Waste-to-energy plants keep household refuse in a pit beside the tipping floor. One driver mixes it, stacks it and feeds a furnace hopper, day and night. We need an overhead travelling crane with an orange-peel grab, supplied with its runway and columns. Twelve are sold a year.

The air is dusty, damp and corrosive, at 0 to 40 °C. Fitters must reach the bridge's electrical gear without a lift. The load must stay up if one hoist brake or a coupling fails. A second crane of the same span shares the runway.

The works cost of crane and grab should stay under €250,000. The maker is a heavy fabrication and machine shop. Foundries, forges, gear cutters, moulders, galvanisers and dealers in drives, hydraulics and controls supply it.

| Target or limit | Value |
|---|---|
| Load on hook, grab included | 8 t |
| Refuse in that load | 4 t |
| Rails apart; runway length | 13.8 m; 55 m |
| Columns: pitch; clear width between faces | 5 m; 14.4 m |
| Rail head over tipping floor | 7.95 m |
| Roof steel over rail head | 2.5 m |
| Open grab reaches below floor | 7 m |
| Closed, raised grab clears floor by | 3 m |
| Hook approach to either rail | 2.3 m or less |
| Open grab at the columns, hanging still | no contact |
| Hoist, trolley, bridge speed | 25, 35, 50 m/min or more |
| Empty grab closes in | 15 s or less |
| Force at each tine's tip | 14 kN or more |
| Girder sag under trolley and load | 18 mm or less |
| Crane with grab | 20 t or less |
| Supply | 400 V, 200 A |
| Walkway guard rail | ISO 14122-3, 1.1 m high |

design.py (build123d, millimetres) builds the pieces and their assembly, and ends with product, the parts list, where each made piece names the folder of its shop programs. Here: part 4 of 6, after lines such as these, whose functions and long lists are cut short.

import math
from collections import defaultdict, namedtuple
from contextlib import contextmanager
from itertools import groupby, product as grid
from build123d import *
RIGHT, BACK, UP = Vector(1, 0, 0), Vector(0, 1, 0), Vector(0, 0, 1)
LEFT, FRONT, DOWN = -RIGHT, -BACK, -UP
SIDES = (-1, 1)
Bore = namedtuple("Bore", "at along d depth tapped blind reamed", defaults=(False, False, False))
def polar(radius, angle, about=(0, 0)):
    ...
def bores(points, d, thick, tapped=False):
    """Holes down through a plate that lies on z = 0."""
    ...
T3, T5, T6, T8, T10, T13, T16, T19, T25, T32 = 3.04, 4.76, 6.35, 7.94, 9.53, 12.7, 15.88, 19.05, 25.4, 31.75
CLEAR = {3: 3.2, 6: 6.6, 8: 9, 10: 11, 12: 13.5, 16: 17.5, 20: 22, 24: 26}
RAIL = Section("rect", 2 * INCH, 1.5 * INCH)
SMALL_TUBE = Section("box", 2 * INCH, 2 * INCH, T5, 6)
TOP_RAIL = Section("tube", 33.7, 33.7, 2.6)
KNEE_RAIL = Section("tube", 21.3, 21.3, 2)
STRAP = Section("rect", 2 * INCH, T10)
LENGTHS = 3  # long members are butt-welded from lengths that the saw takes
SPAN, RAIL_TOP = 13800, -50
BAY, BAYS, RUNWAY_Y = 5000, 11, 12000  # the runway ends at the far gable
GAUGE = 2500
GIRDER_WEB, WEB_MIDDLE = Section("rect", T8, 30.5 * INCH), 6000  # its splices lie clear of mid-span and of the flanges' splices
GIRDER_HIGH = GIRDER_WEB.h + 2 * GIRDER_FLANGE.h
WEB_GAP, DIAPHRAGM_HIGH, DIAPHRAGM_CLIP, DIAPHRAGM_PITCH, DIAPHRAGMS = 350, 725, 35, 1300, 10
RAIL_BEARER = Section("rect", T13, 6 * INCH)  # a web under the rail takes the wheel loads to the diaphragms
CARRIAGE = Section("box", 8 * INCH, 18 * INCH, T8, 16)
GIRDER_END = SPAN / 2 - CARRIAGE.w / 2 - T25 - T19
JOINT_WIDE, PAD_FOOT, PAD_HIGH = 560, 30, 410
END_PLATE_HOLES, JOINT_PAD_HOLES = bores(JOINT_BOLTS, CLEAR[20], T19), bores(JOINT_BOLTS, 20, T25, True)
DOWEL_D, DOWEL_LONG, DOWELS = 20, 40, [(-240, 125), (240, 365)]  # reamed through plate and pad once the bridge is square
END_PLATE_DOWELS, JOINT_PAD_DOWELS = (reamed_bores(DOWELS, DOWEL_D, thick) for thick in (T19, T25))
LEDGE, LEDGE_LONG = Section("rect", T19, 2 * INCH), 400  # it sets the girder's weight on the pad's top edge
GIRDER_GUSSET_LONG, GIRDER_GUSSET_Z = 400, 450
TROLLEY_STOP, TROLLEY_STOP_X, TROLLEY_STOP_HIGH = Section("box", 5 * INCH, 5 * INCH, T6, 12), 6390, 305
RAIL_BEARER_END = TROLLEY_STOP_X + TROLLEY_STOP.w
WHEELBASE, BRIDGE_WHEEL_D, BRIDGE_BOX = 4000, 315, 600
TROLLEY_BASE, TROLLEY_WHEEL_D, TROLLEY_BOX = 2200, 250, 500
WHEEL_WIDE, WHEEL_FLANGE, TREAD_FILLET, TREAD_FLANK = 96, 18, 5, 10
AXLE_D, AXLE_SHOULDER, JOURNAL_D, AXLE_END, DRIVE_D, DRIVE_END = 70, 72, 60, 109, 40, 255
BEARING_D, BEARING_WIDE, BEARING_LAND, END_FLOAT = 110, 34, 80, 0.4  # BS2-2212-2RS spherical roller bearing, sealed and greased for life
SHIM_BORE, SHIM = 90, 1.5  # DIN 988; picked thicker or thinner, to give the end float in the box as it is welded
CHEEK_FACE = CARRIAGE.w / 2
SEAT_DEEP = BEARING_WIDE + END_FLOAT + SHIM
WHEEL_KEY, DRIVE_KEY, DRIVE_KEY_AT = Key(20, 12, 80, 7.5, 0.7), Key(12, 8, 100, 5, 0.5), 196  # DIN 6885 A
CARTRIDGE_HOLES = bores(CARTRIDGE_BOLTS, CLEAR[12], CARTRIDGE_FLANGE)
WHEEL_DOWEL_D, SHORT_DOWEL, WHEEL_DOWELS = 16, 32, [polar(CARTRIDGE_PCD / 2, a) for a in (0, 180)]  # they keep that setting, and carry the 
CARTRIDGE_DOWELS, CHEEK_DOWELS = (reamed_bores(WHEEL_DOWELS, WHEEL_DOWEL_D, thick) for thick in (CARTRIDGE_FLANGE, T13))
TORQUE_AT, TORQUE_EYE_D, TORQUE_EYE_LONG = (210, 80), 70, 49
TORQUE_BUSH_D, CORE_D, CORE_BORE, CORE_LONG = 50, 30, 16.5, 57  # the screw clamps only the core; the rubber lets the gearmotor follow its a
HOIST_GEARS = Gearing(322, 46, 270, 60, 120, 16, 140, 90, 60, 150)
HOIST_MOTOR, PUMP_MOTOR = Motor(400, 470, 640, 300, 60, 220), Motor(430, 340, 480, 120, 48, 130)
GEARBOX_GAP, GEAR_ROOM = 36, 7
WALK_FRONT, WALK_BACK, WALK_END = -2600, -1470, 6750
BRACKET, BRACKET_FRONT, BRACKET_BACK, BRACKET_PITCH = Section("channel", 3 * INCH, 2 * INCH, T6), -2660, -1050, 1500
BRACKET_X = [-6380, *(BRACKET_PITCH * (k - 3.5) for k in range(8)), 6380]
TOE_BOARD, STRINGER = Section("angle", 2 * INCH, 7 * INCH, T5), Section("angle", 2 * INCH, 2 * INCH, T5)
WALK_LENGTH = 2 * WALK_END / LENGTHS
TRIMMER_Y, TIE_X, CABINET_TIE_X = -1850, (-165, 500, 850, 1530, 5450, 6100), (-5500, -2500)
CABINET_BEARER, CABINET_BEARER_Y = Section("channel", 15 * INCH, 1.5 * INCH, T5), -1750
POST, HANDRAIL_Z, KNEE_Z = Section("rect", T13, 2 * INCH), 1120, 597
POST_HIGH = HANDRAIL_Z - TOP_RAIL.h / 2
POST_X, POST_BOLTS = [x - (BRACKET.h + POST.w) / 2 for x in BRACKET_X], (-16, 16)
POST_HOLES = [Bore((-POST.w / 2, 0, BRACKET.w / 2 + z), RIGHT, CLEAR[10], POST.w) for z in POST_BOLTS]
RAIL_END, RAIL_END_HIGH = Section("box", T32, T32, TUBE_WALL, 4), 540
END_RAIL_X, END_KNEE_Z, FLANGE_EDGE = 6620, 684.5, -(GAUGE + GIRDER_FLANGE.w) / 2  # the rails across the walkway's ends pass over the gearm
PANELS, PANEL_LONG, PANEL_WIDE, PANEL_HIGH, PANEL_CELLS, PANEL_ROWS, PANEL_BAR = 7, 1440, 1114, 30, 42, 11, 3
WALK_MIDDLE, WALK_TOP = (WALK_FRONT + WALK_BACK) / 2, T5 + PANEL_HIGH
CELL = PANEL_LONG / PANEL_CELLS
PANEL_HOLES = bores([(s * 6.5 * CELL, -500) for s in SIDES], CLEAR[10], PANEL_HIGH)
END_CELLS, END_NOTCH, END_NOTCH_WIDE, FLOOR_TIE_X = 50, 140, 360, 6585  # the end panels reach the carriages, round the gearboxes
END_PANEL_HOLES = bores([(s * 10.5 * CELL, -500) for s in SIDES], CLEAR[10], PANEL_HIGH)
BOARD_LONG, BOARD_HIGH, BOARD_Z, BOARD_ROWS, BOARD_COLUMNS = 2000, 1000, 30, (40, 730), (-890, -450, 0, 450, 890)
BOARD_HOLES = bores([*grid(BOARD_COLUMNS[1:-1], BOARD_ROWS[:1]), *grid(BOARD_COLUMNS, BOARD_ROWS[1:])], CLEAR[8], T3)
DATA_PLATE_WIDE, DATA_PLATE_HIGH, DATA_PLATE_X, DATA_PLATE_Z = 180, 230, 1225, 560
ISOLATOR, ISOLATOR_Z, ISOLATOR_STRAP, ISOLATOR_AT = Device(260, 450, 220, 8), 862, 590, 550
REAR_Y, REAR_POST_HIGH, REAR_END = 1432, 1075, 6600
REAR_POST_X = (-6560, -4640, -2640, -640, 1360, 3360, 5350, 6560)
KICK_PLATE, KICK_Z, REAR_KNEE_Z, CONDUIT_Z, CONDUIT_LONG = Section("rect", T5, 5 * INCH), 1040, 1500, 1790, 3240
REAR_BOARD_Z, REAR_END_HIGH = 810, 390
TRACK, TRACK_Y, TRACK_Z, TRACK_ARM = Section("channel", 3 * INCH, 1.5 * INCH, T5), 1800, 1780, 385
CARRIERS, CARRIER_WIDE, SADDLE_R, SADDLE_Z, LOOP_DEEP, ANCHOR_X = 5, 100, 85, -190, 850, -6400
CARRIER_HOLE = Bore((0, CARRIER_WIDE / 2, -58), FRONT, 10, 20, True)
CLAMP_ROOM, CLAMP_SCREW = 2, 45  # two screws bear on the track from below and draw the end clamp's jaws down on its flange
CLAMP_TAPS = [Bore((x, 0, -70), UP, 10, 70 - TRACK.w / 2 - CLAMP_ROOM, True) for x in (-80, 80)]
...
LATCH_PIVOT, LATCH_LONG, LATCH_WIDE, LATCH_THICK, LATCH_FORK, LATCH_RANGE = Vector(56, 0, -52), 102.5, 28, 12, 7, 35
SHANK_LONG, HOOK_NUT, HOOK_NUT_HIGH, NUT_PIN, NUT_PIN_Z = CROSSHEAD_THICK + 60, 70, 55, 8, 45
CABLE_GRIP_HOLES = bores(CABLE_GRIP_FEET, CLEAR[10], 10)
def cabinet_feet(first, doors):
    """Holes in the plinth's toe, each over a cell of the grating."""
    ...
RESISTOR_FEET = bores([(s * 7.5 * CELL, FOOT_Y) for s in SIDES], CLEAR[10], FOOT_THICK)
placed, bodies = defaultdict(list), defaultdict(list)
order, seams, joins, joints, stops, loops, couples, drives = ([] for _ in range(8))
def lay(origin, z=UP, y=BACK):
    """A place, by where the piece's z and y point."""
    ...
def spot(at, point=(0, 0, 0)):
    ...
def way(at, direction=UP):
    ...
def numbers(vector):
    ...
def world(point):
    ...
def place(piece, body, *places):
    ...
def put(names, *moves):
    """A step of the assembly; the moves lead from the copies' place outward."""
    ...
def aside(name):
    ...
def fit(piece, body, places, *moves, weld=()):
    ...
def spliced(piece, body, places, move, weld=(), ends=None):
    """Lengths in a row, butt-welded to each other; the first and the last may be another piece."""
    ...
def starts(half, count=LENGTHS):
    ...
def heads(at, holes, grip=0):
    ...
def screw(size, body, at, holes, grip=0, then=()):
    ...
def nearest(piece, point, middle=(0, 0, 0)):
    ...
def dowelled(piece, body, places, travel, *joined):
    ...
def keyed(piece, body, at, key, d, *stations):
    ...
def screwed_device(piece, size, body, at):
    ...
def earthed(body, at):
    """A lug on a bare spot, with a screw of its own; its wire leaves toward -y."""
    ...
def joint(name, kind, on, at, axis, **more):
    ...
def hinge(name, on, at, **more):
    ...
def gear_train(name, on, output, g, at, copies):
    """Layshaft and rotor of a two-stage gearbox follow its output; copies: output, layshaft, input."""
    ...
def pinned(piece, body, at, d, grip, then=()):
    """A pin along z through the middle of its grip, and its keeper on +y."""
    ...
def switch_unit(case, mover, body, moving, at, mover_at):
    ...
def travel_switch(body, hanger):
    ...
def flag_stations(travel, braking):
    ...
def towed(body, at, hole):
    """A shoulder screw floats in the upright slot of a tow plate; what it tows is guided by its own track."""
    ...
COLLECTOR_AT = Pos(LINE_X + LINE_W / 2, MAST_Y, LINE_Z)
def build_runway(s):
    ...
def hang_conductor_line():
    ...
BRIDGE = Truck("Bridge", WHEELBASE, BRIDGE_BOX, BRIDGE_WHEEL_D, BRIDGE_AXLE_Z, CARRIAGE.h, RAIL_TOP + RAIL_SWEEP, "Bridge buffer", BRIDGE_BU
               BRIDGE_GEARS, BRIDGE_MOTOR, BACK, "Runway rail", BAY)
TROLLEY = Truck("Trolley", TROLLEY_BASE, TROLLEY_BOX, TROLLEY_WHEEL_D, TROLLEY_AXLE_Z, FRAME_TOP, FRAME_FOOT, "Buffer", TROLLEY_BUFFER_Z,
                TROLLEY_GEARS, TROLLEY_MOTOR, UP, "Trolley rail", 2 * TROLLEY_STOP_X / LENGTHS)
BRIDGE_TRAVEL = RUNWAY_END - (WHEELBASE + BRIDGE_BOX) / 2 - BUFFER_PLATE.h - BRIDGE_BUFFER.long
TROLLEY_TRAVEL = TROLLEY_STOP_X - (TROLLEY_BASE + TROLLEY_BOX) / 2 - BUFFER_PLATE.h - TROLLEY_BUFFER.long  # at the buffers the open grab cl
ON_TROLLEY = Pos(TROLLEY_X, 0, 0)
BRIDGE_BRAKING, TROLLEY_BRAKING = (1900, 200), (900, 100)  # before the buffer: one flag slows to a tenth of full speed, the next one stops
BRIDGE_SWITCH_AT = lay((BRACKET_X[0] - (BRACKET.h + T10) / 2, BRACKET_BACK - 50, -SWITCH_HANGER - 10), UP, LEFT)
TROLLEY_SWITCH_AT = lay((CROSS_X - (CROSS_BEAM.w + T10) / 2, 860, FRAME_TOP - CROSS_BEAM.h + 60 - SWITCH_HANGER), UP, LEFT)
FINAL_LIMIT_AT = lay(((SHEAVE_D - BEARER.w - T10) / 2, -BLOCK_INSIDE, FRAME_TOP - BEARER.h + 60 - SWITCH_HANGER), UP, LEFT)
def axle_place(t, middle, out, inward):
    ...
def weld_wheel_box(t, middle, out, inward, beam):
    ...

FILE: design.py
def fit_wheel(t, middle, out, inward, driven, guides):
    body, at = t.name.lower(), axle_place(t, middle, out, inward)
    turning = f"{body} wheel {len(placed[t.name + ' wheel'] + placed[t.name + ' float wheel']) + 1}"
    sides = [at * Rot(0, 90 - 90 * s, 0) for s in SIDES]
    fit(t.buffer, body, [lay(middle + out * ((t.base + t.box) / 2 + T19) + UP * (t.plate_foot + t.buffer_z), out, UP)], out * 60)
    with aside(f"{turning} set") as wheel_set:
        shaft = fit("Drive axle" if driven else "Idler axle", turning, [at])
        keyed("Wheel key", turning, at, WHEEL_KEY, AXLE_D, 0)
        tread = fit(f"{t.name} wheel" if guides else f"{t.name} float wheel", turning, [at], inward * -230)
        joins.append([*shaft, *tread, "press"])  # the wheel goes on warm
        fit("Wheel spacer", turning, [sides[0] * Pos(0, 0, WHEEL_WIDE / 2 + 0.05)], inward * -100)
        for side in sides:
            seat = side * Pos(0, 0, AXLE_SHOULDER + BEARING_WIDE / 2)
            _, inner = put(place("Wheel bearing outer", body, seat) + place("Wheel bearing inner", turning, seat), way(side) * 200)
            joins.append([inner, *shaft, "press"])
    put(wheel_set, DOWN * 400)
    for s, side in zip(SIDES, sides):
        face = side * Pos(0, 0, CHEEK_FACE)
        with aside(f"{turning} cartridge {s}") as shimmed:
            housing, = fit("Open cartridge" if driven and s > 0 else "Closed cartridge", body, [face])
            fit("Bearing shim", body, [side * Pos(0, 0, AXLE_SHOULDER + SEAT_DEEP - SHIM)], way(side) * -50)
        put(shimmed, way(side) * 200)
        screw("M12x35", body, face, CARTRIDGE_HOLES)
        dowelled("Wheel dowel", body, heads(face, CARTRIDGE_DOWELS, -SHORT_DOWEL), 50, housing, nearest(f"{t.name} cheek", face.position))
    hinge(turning, body, at)
    couples.append({"follows": turning, "drive": body, "between": [*tread, nearest(t.rail, at.position, UP * (t.rail_long / 2))], "friction": True})
    if driven:
        fit_gearmotor(t, at, turning)


def fit_gearmotor(t, at, turning):
    body, g, m = t.name.lower(), t.gears, t.motor
    name = f"{body} drive {len(placed[t.name + ' gearbox']) + 1}"
    case = at * Pos(0, 0, CHEEK_FACE + GEARBOX_GAP)
    flange = case * Pos(0, input_centre(g), gearbox_wide(g))
    keyed("Drive key", turning, at, DRIVE_KEY, DRIVE_D, DRIVE_KEY_AT)
    train = [*place(f"{t.name} output", turning, case), *place(f"{t.name} layshaft", f"{name} layshaft", case * Pos(0, lay_centre(g))), *place(f"{t.name} rotor", f"{name} rotor", flange)]
    fixed = [*place(f"{t.name} gearbox", body, case), *place(f"{t.name} motor", body, lay(flange.position, way(at), t.terminals)),
             *place(f"{t.name} brake", body, flange * Pos(0, 0, m.length)), *place(f"{t.name} encoder", body, flange * Pos(0, 0, m.length + m.cowl - 2))]
    eye = at * Pos(*TORQUE_AT, CHEEK_FACE)
    with aside(f"{name} with bush") as bushed:
        gearbox, *_ = put(fixed + train)
        bush, _ = put(place("Torque bush", body, eye) + place("Bush core", body, eye), way(at) * -70)
    joins.append([bush, gearbox, "press"])
    put(bushed, way(at) * 150, way(at, LEFT) * 55, UP * 1200)
    screw("M12x35", turning, case, bores([(0, 0)], CLEAR[12], gearbox_wide(g)))
    screw("M16x90", body, eye, bores([(0, 0)], CORE_BORE, CORE_LONG))
    fit("Torque nut", body, [eye * lay(DOWN * T13, DOWN)], way(at) * -25, DOWN * 300)
    gear_train(name, body, turning, g, case, train)


def build_carriage(s):
    middle, inward = RIGHT * (s * SPAN / 2), LEFT * s
    beam = fit("Carriage beam", "bridge", [lay(middle + Vector(0, (BRIDGE_BOX - WHEELBASE) / 2, CARRIAGE.h / 2), BACK, UP)])
    for e in SIDES:
        weld_wheel_box(BRIDGE, middle, BACK * e, inward, beam)
    fit("Joint pad", "bridge", [lay(middle + inward * CHEEK_FACE + BACK * y, inward, UP) for y in about(GAUGE)], inward * 100, weld=beam)
    if s < 0:
        fork = COLLECTOR_AT * lay(Vector(COLLECTOR_HOLE.at) + RIGHT * TOW_GAP, RIGHT, DOWN)
        mast = fit("Collector mast", "bridge", [Pos(fork.position.X + TOW_DROP.h + SMALL_TUBE.w / 2, MAST_Y, CARRIAGE.h)], UP * 100, weld=beam)
        fit("Collector fork", "bridge", [fork], LEFT * 100, weld=mast)
    for e in SIDES:
        fit_wheel(BRIDGE, middle, BACK * e, inward, e < 0, s < 0)


# ---- Girders, walkway and festoon


def row(half, y, z, face=UP):
    return [lay((x, y, z), RIGHT, face) for x in starts(half)]


def build_girder(y):
    def webs(s):
        return [lay((x, y + s * (WEB_GAP + T8) / 2, GIRDER_HIGH / 2), RIGHT, UP) for x in (-GIRDER_END, *about(WEB_MIDDLE))]

    top = spliced("Girder flange", "bridge", row(GIRDER_END, y, GIRDER_HIGH - T13 / 2), DOWN * 100)
    bearer = spliced("Rail bearer", "bridge", row(RAIL_BEARER_END, y, GIRDER_HIGH - T13 - RAIL_BEARER.h / 2), DOWN * 100, top)
    near = spliced("Girder web", "bridge", webs(-1), FRONT * 100, top, "Girder end web")
    stations = [-TROLLEY_STOP_X, *(DIAPHRAGM_PITCH * (k - (DIAPHRAGMS - 1) / 2) for k in range(DIAPHRAGMS)), TROLLEY_STOP_X]
    diaphragms = fit("Diaphragm", "bridge", [lay((x - T6 / 2, y, GIRDER_HIGH - T13), RIGHT, UP) for x in stations], DOWN * GIRDER_HIGH, weld=top + bearer + near)
    far = spliced("Girder web", "bridge", webs(1), BACK * 100, top + diaphragms, "Girder end web")
    foot = spliced("Girder flange", "bridge", row(GIRDER_END, y, T13 / 2), DOWN * 100, near + far)
    spliced("Trolley rail", "bridge", row(TROLLEY_STOP_X, y, GIRDER_HIGH + RAIL.h / 2), UP * 100, top)
    for s in SIDES:
        at = end_plate_place(s, y)
        plate = fit("Girder end plate", "bridge", [at], RIGHT * s * 100, weld=top + near + far + foot)
        fit("Shear ledge", "bridge", [at * lay((-LEDGE_LONG / 2, PAD_FOOT + PAD_HIGH + LEDGE.h / 2, -LEDGE.w / 2), RIGHT)], RIGHT * s * 100, weld=plate)
        for e, web in zip(SIDES, (near, far)):
            corner = (s * GIRDER_END, y + e * (WEB_GAP / 2 + GIRDER_WEB.w), GIRDER_GUSSET_Z + s * e * T10 / 2)
            fit("Girder gusset", "bridge", [lay(corner, DOWN * (s * e), BACK * e)], BACK * e * 150, weld=plate + web)
        fit("Trolley stop", "bridge", [Pos(s * (TROLLEY_STOP_X + TROLLEY_STOP.w / 2), y, GIRDER_HIGH)], UP * 100, weld=top)
    return top, near, foot


def end_plate_place(s, y):
    return lay((s * (GIRDER_END + T19), y, 0), LEFT * s, UP)


def bolt_girder(s, e):
    """Joins the front or rear girder (e) to the left or right carriage (s)."""
    at, end, girder = end_plate_place(s, e * GAUGE / 2), SIDES.index(s), SIDES.index(e)
    screw("M20x40", "bridge", at, END_PLATE_HOLES, then=[way(at) * 600])
    dowelled("Dowel", "bridge", heads(at, END_PLATE_DOWELS, -DOWEL_LONG), 600, f"Joint pad-{2 * end + girder + 1}", f"Girder end plate-{2 * girder + end + 1}")


def hang_board(foot, facing, posts):
    """Two straps on the posts carry a rating board; its lettering is left off."""
    fit("Board strap", "bridge", [lay(foot + facing * (T10 / 2) + Vector(-BOARD_LONG / 2, 0, z), RIGHT, facing) for z in BOARD_ROWS], facing * 100, weld=posts)
    at = lay(foot + facing * T10, facing, UP)
    fit("Rating board", "bridge", [at], facing * 100)
    screw("M8x12", "bridge", at, BOARD_HOLES)


def plug_ends(plug, body, piece, length, first=1, last=1):
    """Closes a rail; first and last count its lengths back from the newest copy."""
    for back, end in ((first, Rot(180, 0, 0)), (last, Pos(0, 0, length))):
        at = placed[piece][-back] * end
        joins.append([*fit(plug, body, [at], way(at) * 40), f"{piece}-{len(placed[piece]) + 1 - back}", "press"])


def plug_rails():
    for piece in ("Handrail", "Knee rail"):
        plug_ends(f"{piece} plug", "bridge", piece, WALK_LENGTH, LENGTHS)


ISOLATOR_X, FRONT_WEB = BRACKET_X[0] - 50 + ISOLATOR_AT, -(GAUGE + WEB_GAP) / 2 - GIRDER_WEB.w


def build_walkway(top, web, flange):
    def between(k, y, z, face):
        return lay((BRACKET_X[k] + BRACKET.h / 2, y, z), RIGHT, face)

    under, rail_y, bearer_z = -BRACKET.w / 2, WALK_FRONT - RAIL_END.h / 2, T5 - CABINET_BEARER.h
    brackets = fit("Walkway bracket", "bridge", [lay((x - BRACKET.h / 2, BRACKET_FRONT, under), BACK, RIGHT) for x in BRACKET_X], DOWN * 100, weld=flange)
    toe = spliced("Toe board", "bridge", row(WALK_END, WALK_FRONT, 0), UP * 200, brackets)
    stringer = spliced("Stringer", "bridge", [lay((-x, WALK_BACK, 0), LEFT, UP) for x in starts(WALK_END)], (UP + FRONT) * 300, brackets)
    trimmers = fit("Trimmer", "bridge", [between(k, TRIMMER_Y, under, BACK) for k in (4, 5)], DOWN * 100, weld=brackets)
    trimmers += fit("Hatch trimmer", "bridge", [between(8, TRIMMER_Y, under, BACK)], DOWN * 100, weld=brackets)
    fit("Cross tie", "bridge", [lay((x, WALK_FRONT, 0), BACK, DOWN) for x in TIE_X], DOWN * 100, weld=toe + trimmers)
    ties = fit("Cabinet tie", "bridge", [lay((x, WALK_FRONT, 0), BACK, DOWN) for x in CABINET_TIE_X], DOWN * 100, weld=toe + stringer)
    fit("Floor tie", "bridge", [lay((s * FLOOR_TIE_X - STRINGER.w / 2, WALK_FRONT, 0), BACK, DOWN) for s in SIDES], DOWN * 100, weld=toe + stringer)
    fit("Cabinet bearer", "bridge", [between(1, CABINET_BEARER_Y, bearer_z, UP)], UP * 100, weld=brackets)
    fit("Short cabinet bearer", "bridge", [between(2, CABINET_BEARER_Y, bearer_z, UP)], UP * 100, weld=brackets + ties)
    posts = fit("Railing post", "bridge", [Pos(x, WALK_FRONT - POST.h / 2, -BRACKET.w) for x in POST_X], FRONT * 100, weld=toe)
    bolts = [head for at in placed["Railing post"] for head in heads(at, POST_HOLES)]
    fit("Screw M10x30", "bridge", bolts, LEFT * 33)
    fit("Post nut", "bridge", [at * lay(DOWN * (POST.w + BRACKET.wall), DOWN) for at in bolts], RIGHT * 50)
    rails = spliced("Handrail", "bridge", row(WALK_END, rail_y, HANDRAIL_Z), UP * 100, posts)
    rails += spliced("Knee rail", "bridge", row(WALK_END, WALK_FRONT + KNEE_RAIL.w / 2, KNEE_Z), BACK * 100, posts)
    stations = [*about(2 * END_RAIL_X), ISOLATOR_X - 330, ISOLATOR_X]
    uprights = fit("Railing end", "bridge", [Pos(x, rail_y, POST_HIGH - RAIL_END_HIGH) for x in stations], FRONT * 100, weld=rails)
    across = fit("End handrail", "bridge", [lay((x, rail_y, HANDRAIL_Z), BACK, RIGHT) for x in about(2 * END_RAIL_X)], BACK * 100, weld=rails)
    fit("End post", "bridge", [lay((x, FLANGE_EDGE + POST.w / 2, GIRDER_HIGH), UP, RIGHT) for x in about(2 * END_RAIL_X)], UP * 100, weld=top + across)
    fit("End knee rail", "bridge", [lay((x, WALK_FRONT, END_KNEE_Z), BACK, UP) for x in about(2 * END_RAIL_X)], RIGHT * 100, weld=uprights + web)
    fit("Isolator strap", "bridge", [lay((ISOLATOR_X - ISOLATOR_AT, WALK_FRONT + T10 / 2, z), RIGHT, BACK) for z in about(ISOLATOR.h, ISOLATOR_Z)], BACK * 100, weld=posts + uprights)
    fit("Switch hanger", "bridge", [BRIDGE_SWITCH_AT], LEFT * 100, weld=brackets)
    stations = [CABINET_X + first * DOOR_PITCH + x for _, first, doors in CABINETS for x in (STAY_IN, doors * DOOR_PITCH - STAY_IN)]
    fit("Cabinet stay", "bridge", [lay((x - STAY_LONG / 2, CABINET_Y + CABINET_DEEP, GIRDER_HIGH), RIGHT, UP) for x in stations], UP * 100, weld=top)
    fit("Earth tab", "bridge", [lay((EARTH_TAB_X, FRONT_WEB - T10 / 2, EARTH_TAB_Z - EARTH_TAB_LONG / 2), UP, FRONT)], FRONT * 100, weld=web)
    earthed("bridge", lay((EARTH_TAB_X, FRONT_WEB - T10, EARTH_TAB_Z), FRONT, RIGHT))
    plate = fit("Data plate", "bridge", [lay((DATA_PLATE_X, FRONT_WEB, DATA_PLATE_Z), FRONT, UP)], FRONT * 100)
    joins.append([*plate, web[1], "glue"])
    hang_board(Vector(0, WALK_FRONT - POST.h, BOARD_Z), FRONT, posts)
    plug_rails()
    travel_switch("bridge", BRIDGE_SWITCH_AT)
    end = (PANELS * PANEL_LONG + END_CELLS * CELL) / 2
    floor = [("Grating", x + PANEL_LONG / 2, PANEL_HOLES) for x in starts(PANELS * PANEL_LONG / 2, PANELS)]
    for piece, x, holes in (("Left end grating", -end, END_PANEL_HOLES), *floor, ("Right end grating", end, END_PANEL_HOLES)):
        at = Pos(x, WALK_MIDDLE, T5)
        under_stays = x - PANEL_LONG / 2 < stations[-1] or x == end  # or under a gusset
        fit(piece, "bridge", [at], UP * 250, *[LEFT * x] * under_stays, BACK * 20, UP * 1000)
        clamp_down(at, holes, nut="Grating clamp", size="M10x45")
    screwed_device("Isolator", ISOLATOR, "bridge", lay((ISOLATOR_X, WALK_FRONT + T10, ISOLATOR_Z), BACK, UP))


ON_HANGER = lay((0, T10 / 2, SWITCH_HANGER_HOLES[0].at[2] - SWITCH.h / 2), BACK, UP)


def clamp_down(at, holes, then=(), nut="Plate nut", size="M10x50"):
    feet = [spot(at, h.at) for h in holes]
    fit(nut, "bridge", [lay((p.X, p.Y, T5), UP, FRONT) for p in feet], DOWN * 100)
    screw(size, "bridge", at, holes, then=then)


CARRIER_X = [ANCHOR_X + (TROLLEY_X + TOW_X - ANCHOR_X) * k / (CARRIERS + 1) for k in range(CARRIERS + 2)]
CARRIER_BODIES = ["bridge", *(f"carrier {k + 1}" for k in range(CARRIERS)), "trolley"]


def build_rear_railing(flange, web):
    inner, outer = about(SMALL_TUBE.h, REAR_Y)
    posts = fit("Rear post", "bridge", [Pos(x, REAR_Y, GIRDER_HIGH) for x in REAR_POST_X], UP * 400, weld=flange)
    spliced("Kick plate", "bridge", row(REAR_END, inner - T5 / 2, KICK_Z), UP * 200, posts)
    rails = spliced("Knee rail", "bridge", row(WALK_END, inner - KNEE_RAIL.w / 2, REAR_KNEE_Z), FRONT * 100, posts)
    fit("Conduit", "bridge", [lay((REAR_POST_X[-1] + SMALL_TUBE.w / 2, inner - KNEE_RAIL.w / 2, CONDUIT_Z), LEFT, UP)], FRONT * 100, weld=posts)
    arms = fit("Track arm", "bridge", [lay((x, outer, TRACK_Z + (TRACK.w + SMALL_TUBE.h) / 2), BACK, UP) for x in REAR_POST_X], BACK * 100, weld=posts)
    rails += spliced("Handrail", "bridge", row(WALK_END, REAR_Y, GIRDER_HIGH + REAR_POST_HIGH + TOP_RAIL.h / 2), UP * 100, posts)
    places = [Pos(x, inner + RAIL_END.h / 2, GIRDER_HIGH + REAR_POST_HIGH - REAR_END_HIGH) for x in about(2 * WALK_END - RAIL_END.w)]
    fit("Rear railing end", "bridge", places, BACK * 100, weld=rails)
    half = spliced("Festoon track", "bridge", row(REAR_END, TRACK_Y, TRACK_Z, FRONT), DOWN * 100, arms)
    seams.extend(zip(half, spliced("Festoon track", "bridge", row(REAR_END, TRACK_Y, TRACK_Z, BACK), DOWN * 100, arms)))
    cross = spot(TROLLEY_SWITCH_AT * ON_HANGER, LEVER_CROSS_AT)
    flags = [lay((cross.X + x - FLAG.wall / 2, (GAUGE - WEB_GAP) / 2 - T8, cross.Z - FLAG_LONG / 2), UP, RIGHT) for x in flag_stations(TROLLEY_TRAVEL, TROLLEY_BRAKING)]
    fit("Switch flag", "bridge", flags, FRONT * 100, weld=web)
    hang_board(Vector(sum(REAR_POST_X[3:5]) / 2, outer, REAR_BOARD_Z), BACK, posts)
    plug_rails()
    plug_ends("Knee rail plug", "bridge", "Conduit", CONDUIT_LONG)
    for x, body in list(zip(CARRIER_X, CARRIER_BODIES))[::-1]:
        fit("Festoon clamp" if body == "bridge" else "Cable carrier", body, [Pos(x, TRACK_Y, TRACK_Z)], LEFT * (x + REAR_END + 200))
    fit("Screw M10x45", "bridge", heads(placed["Festoon clamp"][0], CLAMP_TAPS, CLAMP_SCREW - CLAMP_ROOM - CLAMP_TAPS[0].depth), DOWN * 35, BACK * 100)
    for k in range(1, CARRIERS + 1):
        joint(CARRIER_BODIES[k], "slide", "bridge", (CARRIER_X[k], TRACK_Y, TRACK_Z), RIGHT)
        couples.append({"follows": CARRIER_BODIES[k], "drive": "trolley", "ratio": k / (CARRIERS + 1), "cable": True})  # the loops tow them in turn; spread evenly


# ---- Cabinets: each bay has a door with its controls, and a plate with its gear

GEAR = {"Power supply": (SUPPLY, 0, -60, 400), "Safety relay": (SAFETY_RELAY, 0, 60, 400),
        "Main breaker": (BREAKER, 1, SWITCH_CONTROLS["Breaker handle"], CONTROL_Z - PLATE_Z), "Main contactor": (CONTACTOR, 1, -120, 200), "Grab starter": (STARTER, 1, 120, 200),
        "Hoist inverter": (HOIST_INVERTER, 2, 0, 100), "Bridge inverter": (BRIDGE_INVERTER, 3, -120, 300), "Trolley inverter": (TROLLEY_INVERTER, 3, 120, 300),
        "Controller": (PLC, 4, 0, 400), "Fuse bank": (FUSE_BANK, 1, 0, -200), "Control fuse": (CONTROL_FUSE, 0, -180, 0)}
TERMINAL_Z = -600
FAN_AT = lay((CABINET_X + len(DOORS) * DOOR_PITCH - CABINET_WALL, CABINET_Y + FAN_Y, WALK_TOP + FAN_Z), LEFT, UP)


def plate_place(bay):
    return lay((CABINET_X + DOOR_PITCH * (bay + 0.5), CABINET_Y + PLATE_Y, WALK_TOP + PLATE_Z), FRONT, UP)


def build_cabinet(piece, first, doors):
    fit(piece, "bridge", [Pos(CABINET_X + first * DOOR_PITCH, CABINET_Y, WALK_TOP)])
    for bay in range(first, first + doors):
        at = plate_place(bay)
        with aside(f"panel {bay + 1}") as panel:
            fit("Mounting plate", "bridge", [at])
            for name, (size, where, x, z) in (GEAR | {"Terminal strip": (TERMINALS, bay, 0, TERMINAL_Z)}).items():
                if where == bay:
                    screwed_device(name, size, "bridge", at * Pos(x, z, PLATE))
            if bay == GEAR["Controller"][1]:
                board = at * Pos(0, PCB_Z, PLATE + STANDOFF) * Rot(0, 0, 180)
                fit("Standoff", "bridge", heads(at, PLATE_STUDS), FRONT * 20)
                fit("Coil board", "bridge", [board], FRONT * 150)
                fit("Board screw", "bridge", heads(board, PCB_HOLES), FRONT * 20)
        put(panel, FRONT * 500)
        fit("Washer M8", "bridge", heads(at, PLATE_FIXINGS), FRONT * 20)
        screw("M8x20", "bridge", at, PLATE_FIXINGS, WASHER)
    if first == 0:
        fit("Left grommet plate", "bridge", [lay((CABINET_X - ENTRY_THICK, CABINET_Y, WALK_TOP), RIGHT, UP)], LEFT * 60)
    if first + doors == len(DOORS):
        fit("Right grommet plate", "bridge", [lay((CABINET_X + len(DOORS) * DOOR_PITCH, CABINET_Y, WALK_TOP), RIGHT, UP)], RIGHT * 60)
        fit("Filter fan", "bridge", [FAN_AT], LEFT * 100, FRONT * 350)
    for bay in range(first, first + doors):
        hang_door(bay)


def hang_door(bay):
    piece, controls = DOORS[bay]
    at = Pos(CABINET_X + DOOR_PITCH * (bay + 0.5), CABINET_Y, WALK_TOP)
    with aside(f"door {bay + 1} with controls") as fitted:
        fit(piece, "bridge", [at])
        for name, x in controls.items():
            face = at * lay((x, -DOOR_THICK, CONTROL_Z), FRONT, UP)
            put([copy for part in [name] + ["Handle bezel"] * (name in SWITCH_CONTROLS) for copy in place(part, "bridge", face)], FRONT * 60)
            fit("Panel nut", "bridge", [face * Pos(0, 0, -CABINET_WALL) * Rot(180, 0, 0)], BACK * 60)
    put(fitted, FRONT * 200)


def build_bridge():
    girders, carriages = [], []
    for s in SIDES:
        with aside(f"girder {s}") as girder:
            top, web, foot = build_girder(s * GAUGE / 2)
            build_walkway(top, web, foot) if s < 0 else build_rear_railing(top, web)
        with aside(f"end carriage {s}") as carriage:
            build_carriage(s)
        girders.append(girder)
        carriages.append(carriage)
    put(carriages[0])
    for girder, e in zip(girders, SIDES):
        put(girder, RIGHT * 800)
        bolt_girder(-1, e)
    put(carriages[1], RIGHT * 800)
    for e in SIDES:
        bolt_girder(1, e)
    for piece, first, doors in CABINETS:
        with aside(piece.lower()) as cabinet:
            build_cabinet(piece, first, doors)
        put(cabinet, UP * 2200)
        clamp_down(placed[piece][0], cabinet_feet(first, doors), [FRONT * 100, UP * 2100])
    for stay in placed["Cabinet stay"]:
        screw("M8x20", "bridge", stay, STAY_HOLE)
    for piece, size, z in (("Radio", RADIO, RADIO_Z), ("Horn", HORN, HORN_Z)):
        screwed_device(piece, size, "bridge", lay((CABINET_X + len(DOORS) * DOOR_PITCH, CABINET_Y + OUTSIDE_Y, WALK_TOP + z), RIGHT, UP))
    at = Pos(RESISTOR_X, CABINET_Y, WALK_TOP)
    fit("Braking resistor", "bridge", [at], UP * 1200)
    clamp_down(at, RESISTOR_FEET)


# ---- Trolley

EQUALISER_AT = ON_TROLLEY * lay((SHEAVE_D / 2, 0, FRAME_TOP - BEARER.h - T19 - HANGER_DROP), RIGHT, UP)
REEL_AT = ON_TROLLEY * Pos(REEL_X, REEL_Y, FRAME_TOP + T19)
SPOOL_AT = REEL_AT * lay(UP * REEL_HEIGHT, BACK, DOWN)
ROPE_TANGENT = (DRUM_D / 2, 0, ROPE_LEAVES)

TOW_DROP_AT = ON_TROLLEY * lay((TOW_X, TRACK_Y + CARRIER_WIDE / 2 + TOW_GAP, TOW_DROP_FOOT + TOW_SLOT_AT), BACK, UP)


def drum_place(s):
    return ON_TROLLEY * lay((DRUM_X, 0, HOIST_Z), BACK * s, DOWN * s)


def weld_trolley_frame():
    def weld_on(piece, places, move, onto):
        return fit(piece, "trolley", [ON_TROLLEY * at for at in places], move, weld=onto)

    bearer_z, riser_z, pad_z = FRAME_TOP - BEARER.h / 2, FRAME_TOP + RISER.h / 2, WINCH_BED - T19 / 2
    middle = weld_on("Equaliser beam", [lay((SHEAVE_D / 2, -EQUALISER_BEAM_LONG / 2, bearer_z), BACK, UP)], UP * 100, [])
    pad = weld_on("Hanger pad", [lay((SHEAVE_D / 2, -HANGER_PAD_LONG / 2, FRAME_TOP - BEARER.h - T19 / 2), BACK, UP)], DOWN * 100, middle)
    fit("Equaliser hanger", "trolley", eye_places(EQUALISER_AT), DOWN * 100, weld=pad)
    bearers = weld_on("Drum bearer", [lay((-BEARER_LONG / 2, s * BEARER_Y, bearer_z), RIGHT, UP) for s in SIDES], UP * 300, middle)
    beam = weld_on("Guard beam", [lay((ROPE_GUARD_X + STRAP.w + SMALL_TUBE.w / 2, -EQUALISER_BEAM_LONG / 2, GUARD_BEAM_Z), BACK, UP)], UP * 100, bearers)
    legs = weld_on("Guard leg", [Pos(ROPE_GUARD_X + STRAP.w / 2, y, GUARD_BEAM_Z - 20) for y in about(ROPE_GUARD_LONG + STRAP.h)], UP * 100, beam)
    weld_on("Rope guard", [lay((ROPE_GUARD_X + TOP_RAIL.w / 2, -ROPE_GUARD_LONG / 2, HOIST_Z), BACK, UP)], UP * 100, legs)
    cross = weld_on("Cross beam", [lay((s * CROSS_X, -CROSS_LONG / 2, FRAME_TOP - CROSS_BEAM.h / 2), BACK, UP) for s in SIDES], UP * 300, bearers)
    sides = []
    for s in SIDES:
        beam = weld_on("Side beam", [lay(((TROLLEY_BOX - TROLLEY_BASE) / 2, s * GAUGE / 2, FRAME_TOP - SIDE_BEAM.h / 2), RIGHT, UP * s)], BACK * s * 100, cross)
        sides += beam + [n for e in SIDES for n in weld_wheel_box(TROLLEY, Vector(TROLLEY_X, s * GAUGE / 2), RIGHT * e, FRONT * s, beam)]
    places = [lay((DRUM_X - MACHINE_PAD_LONG / 2, y, riser_z), RIGHT, UP) for s in SIDES for y in about(PAD_RISER_PITCH, s * BEARER_Y)]
    risers = weld_on("Pad riser", places, UP * 100, bearers)
    risers += weld_on("Short riser", [lay((SHORT_RISER_X, DECK_Y[0], riser_z), BACK, UP)], UP * 100, bearers)
    risers += weld_on("Long riser", [lay((x, DECK_TONGUE[1], riser_z), BACK, UP) for x in RISER_X], UP * 100, bearers + cross + sides)
    pads = [*((DRUM_X, s * BEARER_Y, pad_z) for s in SIDES), (REEL_X, REEL_Y, FRAME_TOP + T19 / 2)]
    weld_on("Machine pad", [lay((x - MACHINE_PAD_LONG / 2, y, z), RIGHT, UP) for x, y, z in pads], UP * 100, risers + sides)
    weld_on("Torque bar", [lay((TORQUE_BAR_X, TORQUE_FROM, pad_z), BACK, UP)], UP * 100, risers)
    weld_on("Deck", [Pos(0, 0, WINCH_BED - T19)], UP * 100, risers)
    weld_on("Switch hanger", [TROLLEY_SWITCH_AT, FINAL_LIMIT_AT], DOWN * 200, cross + middle)
    for s, trays in ((-1, about(TRAY_LONG)), (1, [TRAY_LONG / 2])):
        fence = s * (TRAY_OUT + FENCE_POST.w / 2)
        tie = weld_on("End tie", [lay((s * END_TIE_X, -CROSS_LONG / 2, END_TIE_Z), BACK, UP)], UP * 200, sides)
        hangers = weld_on("Tray hanger", [lay((s * (TRAY_IN - T6 / 2), y, TRAY_Z + 20), UP, RIGHT) for tray in trays for y in about(600, tray)], RIGHT * s * 100, cross)
        posts = weld_on("Fence post", [Pos(fence, y, TRAY_Z) for y in FENCE_POST_Y], RIGHT * s * 100, tie)
        if len(trays) == 1:
            inner = weld_on("Fence post", [Pos(TRAY_OUT - RETURN_LONG - FENCE_POST.w / 2, -FENCE_POST.h / 2, TRAY_Z)], UP * 700, cross)
            places = [lay((TRAY_OUT - RETURN_LONG, -STRAP.h, z), RIGHT) for z in (END_TIE_Z + 80, FENCE_KNEE_Z, TRAY_Z + FENCE_HIGH - STRAP.w / 2)]
            weld_on("Return rail", places, BACK * 100, posts + inner)
        for y in trays:
            weld_on("Service tray", [Pos(s * (TRAY_IN + TRAY_OUT) / 2, y, TRAY_Z)], DOWN * 200, hangers + posts)
        rails = [(fence, TRAY_Z + FENCE_HIGH + TOP_RAIL.h / 2), (fence + s * (FENCE_POST.w + TOP_RAIL.w) / 2, FENCE_KNEE_Z)]
        weld_on("Fence rail", [lay((x, -TRAY_LONG, z), BACK, UP) for x, z in rails], RIGHT * s * 100, posts)
    weld_on("Box stand", [lay((*BOX_STAND_AT, FRAME_TOP), UP, LEFT)], UP * 100, sides)
    weld_on("Guard post", [lay((x, GUARD_POST_Y, FRAME_TOP), UP, LEFT) for x in GUARD_POST_X], UP * 100, sides)
    post = weld_on("Tow post", [Pos(TOW_X, GAUGE / 2, FRAME_TOP)], UP * 100, sides)
    arm = weld_on("Tow arm", [lay((TOW_X, (GAUGE - GUARD_POST.w) / 2, FRAME_TOP + TOW_HIGH + GUARD_POST.h / 2), BACK, UP)], UP * 100, post)
    fit("Tow drop", "trolley", [TOW_DROP_AT], BACK * 100, weld=arm)


def eye_places(at):
    return [at * Pos(0, 0, z) for z in (EYE_GAP / 2, -EYE_GRIP / 2)]


def fit_sheave(piece, name, on, at, move):
    with aside(f"{name} with bearing") as ready:
        outer, _ = put(place("Sheave bearing outer", name, at) + place("Sheave bearing inner", on, at))
        rings = fit("Snap ring", name, [at * Pos(0, 0, SNAP_AT[1])], way(at) * -20)
        pulley = fit(piece, name, [at], way(at) * 80)
        rings += fit("Snap ring", name, [at * Pos(0, 0, SNAP_AT[0])], way(at) * 20)
        for s in SIDES:
            fit("Bearing spacer", on, [at * lay(UP * (s * SHEAVE_BEARING_WIDE / 2), UP * s)], way(at) * s * 20)
    put(ready, move)
    joins.extend([[outer, *pulley, "press"], *([snap, outer, "snap"] for snap in rings)])
    hinge(name, on, at)


def fit_final_limit():
    at = ON_TROLLEY * FINAL_LIMIT_AT * ON_HANGER
    guide = spot(at, UP * (SWITCH.depth / 2))
    unit = switch_unit("Final limit", "Limit weight", "trolley", "final limit", at, Pos(guide))
    joint("final limit", "slide", "trolley", guide, UP, range=[0, OVERRUN], holds_by="load")
    stops.extend({"joint": "final limit", "at": end, "between": unit} for end in (0, OVERRUN))


def build_winch():
    drum, = fit("Rope drum", "drum", [drum_place(1)])
    for s, piece in zip(SIDES, ("Tail stub", "Drive stub")):
        at = drum_place(s)
        end = at * Pos(0, 0, DRUM_HALF)
        with aside(f"{piece.lower()} with hub") as ready:
            stub, = fit(piece, "drum", [at])
            keyed("Hub key", "drum", at, HUB_KEY, STUB_D, HUB_KEY_AT)
            hub, = fit("Drum hub", "drum", [end], way(at) * -160)
            joins.append([stub, hub, "press"])  # the hub goes on warm
        put(ready, way(at) * 160)
        screw("M12x35", "drum", end, DRUM_HUB_HOLES)
        dowelled("Drum dowel", "drum", heads(end, DRUM_HUB_DOWELS, -SHORT_DOWEL), 50, hub, drum)
        for hole in CLAMP_HOLES:
            clamp = at * lay(hole.at, -hole.along, UP)
            fit("Rope clamp", "drum", [clamp], way(clamp) * 60)
            screw("M12x35", "drum", clamp, ROPE_CLAMP_HOLE)
        foot = ON_TROLLEY * lay((DRUM_X, s * BEARER_Y, HOIST_Z - PLUMMER_HEIGHT), UP, FRONT * s)
        _, inner = put(place("Plummer block", "trolley", foot) + place("Drum bearing", "drum", at * Pos(0, 0, BEARER_Y)), way(at) * 500)
        joins.append([inner, stub, "press"])
    tail, case = drum_place(-1) * Pos(0, 0, STUB_END), drum_place(-1) * Pos(0, 0, -REDUCER_FACE - gearbox_wide(HOIST_GEARS))
    _, spindle = put(place("Hoist limit", "trolley", tail) + place("Limit spindle", "drum", tail), FRONT * 60)
    pin, = fit("Spindle pin", "drum", [tail * lay(UP * (NOSE_LONG / 2), BACK, UP)], UP * 60)
    joins.extend([[pin, "Tail stub-1", "press"], [pin, spindle, "press"]])
    screw("M8x20", "trolley", placed["Plummer block"][0], PLUMMER_TAPS, 8)
    keyed("Drum key", "drum", drum_place(1), DRUM_KEY, HOIST_GEARS.bore, DRUM_KEY_AT)
    train = [*place("Hoist output", "drum", case), *place("Hoist layshaft", "hoist layshaft", case * Pos(lay_centre(HOIST_GEARS), 0)),
             *place("Hoist input", "hoist rotor", case * Pos(input_centre(HOIST_GEARS), 0))]
    put(place("Hoist gearbox", "trolley", case * Rot(0, 0, -90)) + train, BACK * 500)
    screw("M12x35", "drum", case, [Bore((0, 0, 0), UP, CLEAR[12], 12)])
    hinge("drum", "trolley", drum_place(-1))
    gear_train("hoist", "trolley", "drum", HOIST_GEARS, case * Rot(0, 0, -90), train)


def build_trolley():
    def on_motor_axis(y):
        return ON_TROLLEY * lay((MOTOR_X, y, HOIST_Z), FRONT, UP)

    weld_trolley_frame()
    for k in range(len(placed["Fence rail"])):
        plug_ends("Handrail plug", "trolley", "Fence rail", 2 * TRAY_LONG, k + 1, k + 1)
    earthed("trolley", placed["Deck"][0] * Pos(DECK_EARTH[0].at))
    for k, tray in enumerate(placed["Service tray"]):
        joins.append([*fit("Tray grating", "trolley", [tray * lay(UP * T3, UP, LEFT)], UP * 200), f"Service tray-{k + 1}", "rests"])
    for s, e in grid(SIDES, SIDES):
        fit_wheel(TROLLEY, Vector(TROLLEY_X, s * GAUGE / 2), RIGHT * e, FRONT * s, e < 0, s > 0)
    fit_sheave("Equaliser", "equaliser", "trolley", EQUALISER_AT, DOWN * 400)
    pinned("Eye pin", "trolley", EQUALISER_AT, SHEAVE_PIN_D, EYE_GRIP)
    travel_switch("trolley", ON_TROLLEY * TROLLEY_SWITCH_AT)
    fit_final_limit()
    screwed_device("Trolley box", TROLLEY_BOX_SIZE, "trolley", ON_TROLLEY * lay((*BOX_STAND_AT, FRAME_TOP + TROLLEY_BOX_Z), RIGHT, UP))
    for s, pad in zip(SIDES, placed["Machine pad"]):
        fit("Load cell", "trolley", [ON_TROLLEY * Pos(DRUM_X, s * BEARER_Y, WINCH_BED)], UP * 100)
        screw("M16x45", "trolley", pad, MACHINE_PAD_HOLES, MOTOR_FOOT)
    buffer_at = ON_TROLLEY * Pos(TORQUE_X, TORQUE_Y, WINCH_BED)
    fit("Torque rubber", "trolley", [buffer_at], UP * 100)
    with aside("winch") as winch:
        build_winch()
    put(winch, UP * 1200)
    for cell in placed["Load cell"]:
        screw("M24x65", "trolley", cell, LOAD_CELL_TAPS, PLUMMER_FOOT)
    fit("Torque rubber", "trolley", [buffer_at * Pos(0, 0, RUBBER_SQUEEZED + TORQUE_ARM)], UP * 100)
    fit("Torque sleeve", "trolley", [buffer_at], UP * 100)
    screw("M20x100", "trolley", placed["Torque bar"][0], TORQUE_BOLT, SLEEVE_LONG + SLEEVE_HEAD)
    shaft, motor = on_motor_axis(SHAFT_FROM + SHAFT_LONG), on_motor_axis(MOTOR_FACE)
    with aside("line shaft") as line:
        fit("Drive shaft", "hoist rotor", [shaft])
        keyed("Shaft key", "hoist rotor", shaft, SHAFT_KEY, SHAFT_D, SHAFT_KEY_IN, SHAFT_LONG - SHAFT_KEY_IN)
        fit("Brake coupling", "hoist rotor", [shaft * Pos(0, 0, -COUPLING_WEB / 2) * Rot(180, 0, 0)], BACK * 130)
        fit("Shaft coupling", "hoist rotor", [shaft * Pos(0, 0, SHAFT_LONG + COUPLING_WEB / 2)], FRONT * 130)
    put(line, FRONT * 130, UP * 900)
    put(place("Hoist motor", "trolley", motor) + place("Hoist rotor", "hoist rotor", motor)
        + place("Hoist encoder", "trolley", motor * Pos(0, 0, HOIST_MOTOR.length + HOIST_MOTOR.cowl - 2)), FRONT * 130, UP * 1100)
    for s in SIDES:
        screw("M16x45", "trolley", placed["Deck"][0], DECK_HOLES[s + 1:s + 3], MOTOR_FOOT, [RIGHT * s * 210, UP * 900])
    fit("Hoist brake", "trolley", [ON_TROLLEY * Pos(MOTOR_X, y, WINCH_BED) for y in (MOTOR_BRAKE_Y, BRAKE_Y)], RIGHT * 120, UP * 1000)
    screw("M16x45", "trolley", placed["Deck"][0], DECK_BRAKE_HOLES, MOTOR_FOOT)
    screw("M16x45", "trolley", placed["Torque bar"][0], TORQUE_BAR_HOLES, MOTOR_FOOT)
    fit("Shaft guard", "trolley", [ON_TROLLEY * lay((MOTOR_X, 0, WINCH_BED + SHIELD_HIGH), DOWN)], UP * 500, FRONT * 200, UP * 700)
    screw("M8x16", "trolley", placed["Deck"][0], DECK_TAPS, T3)
    put(place("Cable reel", "trolley", REEL_AT) + place("Reel spool", "reel", SPOOL_AT), LEFT * 16, UP * 1100)
    for s, hole in zip(SIDES, MACHINE_PAD_HOLES):
        screw("M16x45", "trolley", placed["Machine pad"][2], [hole], MOTOR_FOOT, [RIGHT * s * 70, UP * 1100])
    hinge("reel", "trolley", SPOOL_AT)


# ---- Hook block and grab

ON_BLOCK, ON_GRAB = ON_TROLLEY * Pos(0, 0, BLOCK_Z), ON_TROLLEY * Pos(0, 0, GRAB_Z)
TANK_TOP = ON_GRAB * Pos(0, 0, TANK_Z + GASKET_SQUEEZED + T32)
EYE_AT = ON_BLOCK * lay((BLOCK_SIDE_AT[0] + T19 / 2, 0, BLOCK_SIDE_AT[1]), RIGHT, UP)


def build_block():
    near, far = (ON_BLOCK * lay((0, 0, 0), BACK * s, UP) for s in SIDES)
    cheek = fit("Block cheek", "grab", [far * Pos(0, 0, BLOCK_INSIDE)])
    sides = fit("Block side", "grab", [ON_BLOCK * lay((s * BLOCK_SIDE_AT[0], -BLOCK_INSIDE, BLOCK_SIDE_AT[1]), BACK, RIGHT * s) for s in SIDES], FRONT * 100, weld=cheek)
    fit("Block axle", "grab", [far], FRONT * 400)
    fit("Crosshead", "grab", [ON_BLOCK * lay(UP * CROSSHEAD_Z, BACK, RIGHT)], FRONT * 400)
    fit("Block cheek", "grab", [near * Pos(0, 0, BLOCK_INSIDE)], FRONT * 150, weld=sides)
    for k, at in enumerate((near, far)):
        fit_sheave("Sheave", f"sheave {k + 1}", "grab", at * Pos(0, 0, SHEAVE_PITCH / 2), way(at) * 100)
        with aside(f"sheave guard {k + 1}") as guard:
            cover = fit("Sheave cover", "grab", [at * Pos(0, 0, COVER_Y)])
            for piece, start in (("Cover skirt", 270 - SKIRT_ARC / 2), ("Cover hood", 90 - HOOD_ARC / 2)):
                fit(piece, "grab", [at * Pos(0, 0, COVER_Y - COVER_RIM) * Rot(0, 0, start)], way(at) * -100, weld=cover)
        put(guard, way(at) * 100)
        cap = at * Pos(0, 0, COVER_Y + T5)
        fit("Axle cap", "grab", [cap], way(at) * 50)
        screw("M20x40", "grab", cap, bores([(0, 0)], CLEAR[20], CAP_THICK))
        joins.append([*fit("Block plate", "grab", [cap * Pos(0, BLOCK_PLATE_Z)], way(at) * 50), *cover, "glue"])
    fit("Cable eye", "grab", [EYE_AT], RIGHT * 60)


def tine_plane(k):
    """x points outward and y up, in the middle of tine k."""
    return ON_GRAB * Rot(0, 0, 360 * k / TINES) * lay((0, 0, 0), FRONT, UP)


def weld_grab_body():
    tube = fit("Grab tube", "grab", [ON_GRAB])
    fit("Tank ring", "grab", [ON_GRAB * Pos(0, 0, TANK_Z - T32)], DOWN * 600, weld=tube)
    fit("Tank floor", "grab", [ON_GRAB * lay(UP * (BODY_TOP - BODY_HIGH), DOWN)], DOWN * 100, weld=tube)
    flange = fit("Lid flange", "grab", [ON_GRAB * Pos(0, 0, BODY_TOP)], UP * 100, weld=tube)
    ribs = []
    for k, s in grid(range(TINES), SIDES):
        at = tine_plane(k)
        ribs += fit("Rib", "grab", [at * Pos(0, 0, s * (RIB_GAP + RIB) / 2 - RIB / 2)], way(at, RIGHT) * 500, weld=tube + flange)
    fit("Foot ring", "grab", [ON_GRAB * Pos(0, 0, RIB_FOOT - T25)], DOWN * 100, weld=ribs)
    for (k, s), rib in zip(grid(range(TINES), SIDES), ribs):  # each pair on its mandrel, once the body has cooled
        at = tine_plane(k)
        fit("Pivot boss", "grab", [at * lay(PIVOT + UP * (s * RIB_GAP / 2), UP * s)], way(at) * s * 30, way(at, RIGHT) * 500, weld=[rib])


def weld_tine(body, at):
    arm, inward = at * Rot(0, 0, ARM_ANGLE), polar(-1, SHELL_TO)
    spine = fit("Tine spine", body, [at * Pos(0, 0, -SPINE / 2)])
    tip = fit("Tine tip", body, [at * lay(on_blade(0, 0) + UP * (T32 / 2), DOWN, inward)], way(at) * 100, weld=spine)
    shell = fit("Tine shell", body, [at], way(at, polar(300, 40)), weld=spine + tip)
    sides = []
    for s, piece, z in ((-1, "Arm side", -SHELL_ROOT / 2), (1, "Arm keeper side", ARM_INSIDE)):
        corner = lay(on_blade(GUSSET_AT, 0) + UP * (s * SPINE / 2), (UP * s).cross(inward), inward)
        fit("Tine gusset", body, [at * corner * Pos(0, 0, -T10 / 2)], way(at) * s * 400, weld=spine + shell)
        sides += fit(piece, body, [arm * Pos(0, 0, z)], way(at) * s * 200, weld=spine)
    hub = fit("Tine hub", body, [at * Rot(0, 0, 180)], way(at) * 250, weld=sides)
    fit("Arm belly", body, [arm * lay((BELLY_FROM, -ARM_BELLY - T10 / 2), RIGHT)], way(arm, FRONT) * 100, weld=spine + sides)
    fit("Arm back", body, [arm * lay((BACK_FROM, ARM_TOP + T10 / 2), RIGHT)], way(arm, BACK) * 100, weld=spine + sides)
    for s in SIDES:
        joins.append([*fit("Pivot bush", body, [at * lay(UP * (s * HUB_LONG / 2), DOWN * s)], way(at) * s * 100), *hub, "press"])
    fit("Grease nipple", body, heads(placed["Tine hub"][-1], GREASEWAY), way(at, FRONT) * 20)


def fit_tine(k):
    at, tine, barrel, ram = tine_plane(k), f"tine {k + 1}", f"barrel {k + 1}", f"ram {k + 1}"
    pivot, cylinder, axis = at * Pos(PIVOT), at * lay(ANCHOR, CYLINDER_WAY, UP), way(at, DOWN)
    with aside(f"{tine} with cylinder") as ready:
        weld_tine(tine, pivot)
        unit = put(place("Cylinder barrel", barrel, cylinder) + place("Cylinder rod", ram, cylinder), way(cylinder) * -200)
        pinned("Lever pin", tine, pivot * Pos(LEVER) * Rot(0, 0, ARM_ANGLE + LEVER_KEEPER - 90), CYLINDER_PIN_D, LEVER_GRIP)
    put(ready, way(at, RIGHT) * 600)
    pinned("Pivot pin", "grab", pivot, PIVOT_D, PIVOT_GRIP, [way(at, RIGHT) * 400])
    pinned("Anchor pin", "grab", at * Pos(ANCHOR), CYLINDER_PIN_D, ANCHOR_GRIP)
    guard = at * lay(polar(GUARD_FROM, RIB_SLOPE, RIB_SHOULDER), polar(1, RIB_SLOPE), polar(1, RIB_SLOPE - 90))
    fit("Cylinder guard", "grab", [guard], way(guard, FRONT) * 150)
    for holes in (GUARD_HOLES[:2], GUARD_HOLES[2:]):
        screw("M10x25", "grab", guard, holes, RIB)
    joint(tine, "hinge", "grab", pivot.position, axis, range=[0, TINE_RANGE])
    joint(barrel, "hinge", "grab", cylinder.position, axis)
    joint(ram, "slide", barrel, cylinder.position, way(cylinder), range=[0, STROKE])
    loops.append({"between": [ram, tine], "at": world(spot(pivot, LEVER)), "axis": numbers(axis)})
    stops.extend({"joint": tine, "at": end, "between": unit} for end in (0, TINE_RANGE))
    # Closing at 180 and 200 bar on the shortest lever, less a tenth for friction. One valve works all six, and its check valves stand as the brake
    drives.append({"joint": tine, "by": unit, "rated": 29800, "peak": 33100, "speed": 5.5, "brake": True})


def build_power_unit():
    fit("Tank lid", "grab", [TANK_TOP * Pos(0, 0, -T32)])
    earthed("grab", placed["Tank lid"][0] * Pos(TANK_EARTH[0].at) * Rot(0, 0, 90))
    flange = TANK_TOP * Pos(0, 0, BELL_FLANGE)
    put(place("Pump motor", "grab", flange) + place("Pump", "grab", flange) + place("Pump rotor", "pump", flange), UP * 600)
    screw("M12x40", "grab", flange, bores(PUMP_BOLTS, CLEAR[12], 18))
    fit("Valve block", "grab", [TANK_TOP * Pos(VALVE_AT)], BACK * 200)
    fit("Return filter", "grab", [TANK_TOP * Pos(FILTER_AT)], UP * 400)
    fit("Oil sensor", "grab", [TANK_TOP * Pos(SENSOR_AT)], UP * 400)
    screw("M12x30", "grab", TANK_TOP, bores([*VALVE_BOLTS, *FILTER_BOLTS], CLEAR[12], 18))
    hinge("pump", "grab", TANK_TOP)


def build_grab():
    weld_grab_body()
    fit("Plug seal", "grab", heads(placed["Tank floor"][0], OIL_DRAIN), DOWN * 150)
    fit("Drain plug", "grab", heads(placed["Tank floor"][0], OIL_DRAIN, PLUG_SEAL), DOWN * 150)
    fit("Tank gasket", "grab", [ON_GRAB * Pos(0, 0, TANK_Z)], UP * 900)
    with aside("power unit") as unit:
        build_power_unit()
    put(unit, UP * 1400)
    screw("M12x50", "grab", TANK_TOP, bores(TANK_BOLTS, CLEAR[12], 0))
    for k in range(TINES):
        fit_tine(k)
    screwed_device("Grab box", GRAB_BOX, "grab", ON_GRAB * lay((0, -BODY_D / 2, GRAB_BOX_Z), FRONT, UP))
    fit("Filter hatch", "grab", [ON_GRAB * Location((0, 0, HATCH_FOOT), FILTER_ANGLE - HATCH_ARC / 2)], polar(600, FILTER_ANGLE))
    screw("M8x16", "grab", ON_GRAB, HATCH_TAPS, T3)
    plate = fit("Grab plate", "grab", [ON_GRAB * Location((0, 0, GRAB_PLATE_FOOT), GRAB_PLATE_ANGLE - GRAB_PLATE_ARC / 2)], polar(600, GRAB_PLATE_ANGLE))
    joins.append([*plate, "Grab tube-1", "glue"])
    lid, eye, hook = ON_GRAB * Pos(0, 0, -T32), ON_GRAB * lay(UP * LUG_HIGH, RIGHT, DOWN), ON_TROLLEY * Pos(0, 0, HOOK_Z)
    with aside("grab head") as head:
        fit("Lifting lug", "grab", eye_places(eye), UP * 100, weld=fit("Grab lid", "grab", [lid]))
        fit("Eye link", "grab", [eye * Rot(0, 0, 180)], UP * 300)
        pinned("Eye pin", "grab", eye, SHEAVE_PIN_D, EYE_GRIP)
    put(head, UP * 100)
    screw("M20x55", "grab", lid, LID_HOLES)
    fit("Cable grip", "grab", [ON_GRAB * Pos(CABLE_GRIP_AT)], UP * 100)
    screw("M10x25", "grab", ON_GRAB * Pos(CABLE_GRIP_AT), CABLE_GRIP_HOLES)
    fit("Hook", "grab", [hook], Vector(-20, 0, -77), Vector(-40, 0, -55), LEFT * 200, UP * 500)
    pivot = hook * Pos(LATCH_PIVOT)
    latch = put(place("Latch mount", "grab", pivot) + place("Hook latch", "latch", pivot), UP * 12, RIGHT * 100)
    screw("M8x20", "grab", hook, [LATCH_TAP], 8)
    joint("latch", "hinge", "grab", pivot.position, BACK, range=[0, LATCH_RANGE], holds_by=latch)
    stops.extend([{"joint": "latch", "at": 0, "between": ["Hook latch-1", "Hook-1"]}, {"joint": "latch", "at": LATCH_RANGE, "between": latch}])
    for k in range(2):
        fit("Tyre", "grab", [ON_GRAB * Pos(0, 0, k * TYRE_WIDE)], UP * 900)
    joins.extend([["Eye link-1", "Hook-1", "linked"], ["Tyre-1", "Grab lid-1", "rests"], ["Tyre-2", "Tyre-1", "rests"]])


def erect():
    joint("bridge", "slide", "runway", (-SPAN / 2, 0, RAIL_TOP), BACK, range=about(2 * BRIDGE_TRAVEL, RUNWAY_Y), lifts_off=True)
    joint("trolley", "slide", "bridge", (TROLLEY_X, -GAUGE / 2, TROLLEY_RAIL_TOP), RIGHT, range=about(2 * TROLLEY_TRAVEL, -TROLLEY_X), lifts_off=True)
    joint("hoist", "cord", "trolley", spot(drum_place(-1), ROPE_TANGENT), DOWN, moves="grab", range=[-HEADROOM, LIFT])
    for k in range(2):
        stops.append({"joint": "bridge", "at": joints[0]["range"][k], "between": [f"Bridge buffer-{k + 1}", f"Runway stop-{k + 1}"]})
        stops.append({"joint": "trolley", "at": joints[1]["range"][k], "between": [f"Buffer-{k + 1}", f"Trolley stop-{k + 1}"]})
    couples.append({"follows": "drum", "drive": "hoist", "ratio": -math.degrees(FALLS / DRUM_D), "cable": True})
    couples.append({"follows": "reel", "drive": "hoist", "ratio": math.degrees(2 / (REEL_CORE_D + GRAB_CABLE_D)), "cable": True})  # against its torque motor
    for s in SIDES:
        build_runway(s)
    for name, build, move in (("bridge", build_bridge, UP * 2000), ("trolley", build_trolley, UP * 1700), ("hook block", build_block, DOWN * 500), ("grab", build_grab, DOWN * 300)):
        with aside(name) as group:
            build()
        put(group, move)
    nut = ON_TROLLEY * lay(UP * (HOOK_Z + CROSSHEAD_THICK), UP, RIGHT)
    fit("Hook nut", "grab", [nut], UP * 65, RIGHT * 400)
    pin, = fit("Nut pin", "grab", [nut * lay(UP * NUT_PIN_Z, BACK, UP)], RIGHT * 400)
    joins.append([pin, "Hook-1", "press"])
    towed("trolley", placed["Cable carrier"][0], CARRIER_HOLE)
    hang_conductor_line()
    for k in (1, 2):
        drives.append({"joint": "bridge", "by": [f"Bridge motor-{k}", f"Bridge rotor-{k}"], "rated": 3830, "peak": 6900, "speed": 990, "brake": True})
        drives.append({"joint": "trolley", "by": [f"Trolley motor-{k}", f"Trolley rotor-{k}"], "rated": 2140, "peak": 3850, "speed": 660, "brake": True})
    drives.append({"joint": "hoist", "by": ["Hoist motor-1", "Hoist rotor-1"], "rated": 85900, "peak": 128000, "speed": 490, "brake": True})
    drives.append({"joint": "pump", "by": ["Pump motor-1", "Pump rotor-1"], "rated": 120, "peak": 260, "speed": 8800})


erect()

# ======== Rope, cables and hoses
#
# 400 V three-phase, 160 A, in 70 mm2: conductor line, collector, isolator, main breaker, main contactor, and through the fuse bank
#   125 A, hoist inverter   hoist motor 82 A, by terminals 2 and the festoon cable 4 x 25 mm2; braking resistor 12 ohm
#   32 A, bridge inverter   two motors of 9 A, by terminals 3 and 4 x 2.5 mm2 each; braking resistor 50 ohm
#   16 A, trolley inverter  two motors of 3.5 A, by terminals 1, the auxiliary festoon cable and 4 x 1.5 mm2 each; braking resistor 150 ohm
#   50 A, grab starter      pump motor 35 A, by terminals 1, the auxiliary festoon cable, the reel's slip rings and 4 x 10 + 6 x 1.5 mm2;
#   6 A, its contactors     two brake thrusters (0.6 A each), called by the hoist inverter once the motor has torque, and the reel's motor (2 A)
# 24 V, 20 A: the power supply, fed ahead of the contactor through the 4 A control fuse, serves
#   safety relay            both stop buttons, the radio's stop and the hoist's final limit, each by a lead of its own;
#                           it drops the main contactor and the coil board's supply, so all brakes close
#   controller              five motor encoders, two load cells, hoist limit, two travel switches, oil sensor, radio; it calls pump and reel; the cabinets' fan, 3 A
#   coil board              bridge brakes 2 x 1.7 A, trolley brakes 2 x 1 A, open and close valves 1.25 A, horn 0.5 A, all switched on the plus side;
#                           the controller reads each output back, and trips the safety relay if one stays on
# Earth comes by the line's fourth pole and goes on in each power cable; girder, trolley, grab and doors have a wire of their own.
# The inverters lose about 1.3 kW; the fan's 400 m3/h pass through all three cabinets and carry that off 10 K warmer.
# Fixed runs are tied to the steelwork, by ties that are left off
# A travel motor's cable also holds the cores of its brake and encoder, which cross from terminals 3 to 4. Trolley and grab signals use the control festoon cable.

cables, EARTH = [], "#7fae2e plastic"


def cable(d, *stretches, finish="black rubber"):
    cables.append({"d": d, "finish": finish, "through": [point for stretch in stretches for point in stretch]})


def through(body, point, heading, at=Pos()):
    return [[body, world(spot(at, point)), numbers(way(at, Vector(heading).normalized()))]]


def run(body, d, corners, at=Pos()):
    """Straight runs between corners, bent to 3.5 diameters."""
    corners = [Vector(c) for c in corners]
    legs = [b - a for a, b in zip(corners, corners[1:])]
    points = through(body, corners[0], legs[0], at)
    for corner, before, after in zip(corners[1:], legs, legs[1:]):
        cut = 3.5 * d * math.tan(math.radians(before.get_angle(after) / 2))
        points += through(body, corner - before.normalized() * cut, before, at) + through(body, corner + after.normalized() * cut, after, at)
    return points + through(body, corners[-1], legs[-1], at)


def lead(body, d, *corners, at=Pos(), finish="black rubber"):
    cable(d, run(body, d, corners, at), finish=finish)


def earth_wire(body, lug, *corners, at=Pos()):
    lug = placed["Earth lug"][lug]
    lead(body, 8, *(spot(at, c) for c in corners), *(spot(lug, (0, -LUG_LONG - out, 6)) for out in (60, 0)), finish=EARTH)


def wound(body, at, radius, angles, z=0, pitch=0):
    """Points round z at these angles, which count either way."""
    sense = 1 if angles[1] > angles[0] else -1
    return [p for a in angles for p in through(body, polar(radius, a) + UP * (z + pitch * abs(a - angles[0]) / 360), polar(2 * math.pi * radius, a + 90 * sense) + UP * pitch, at)]
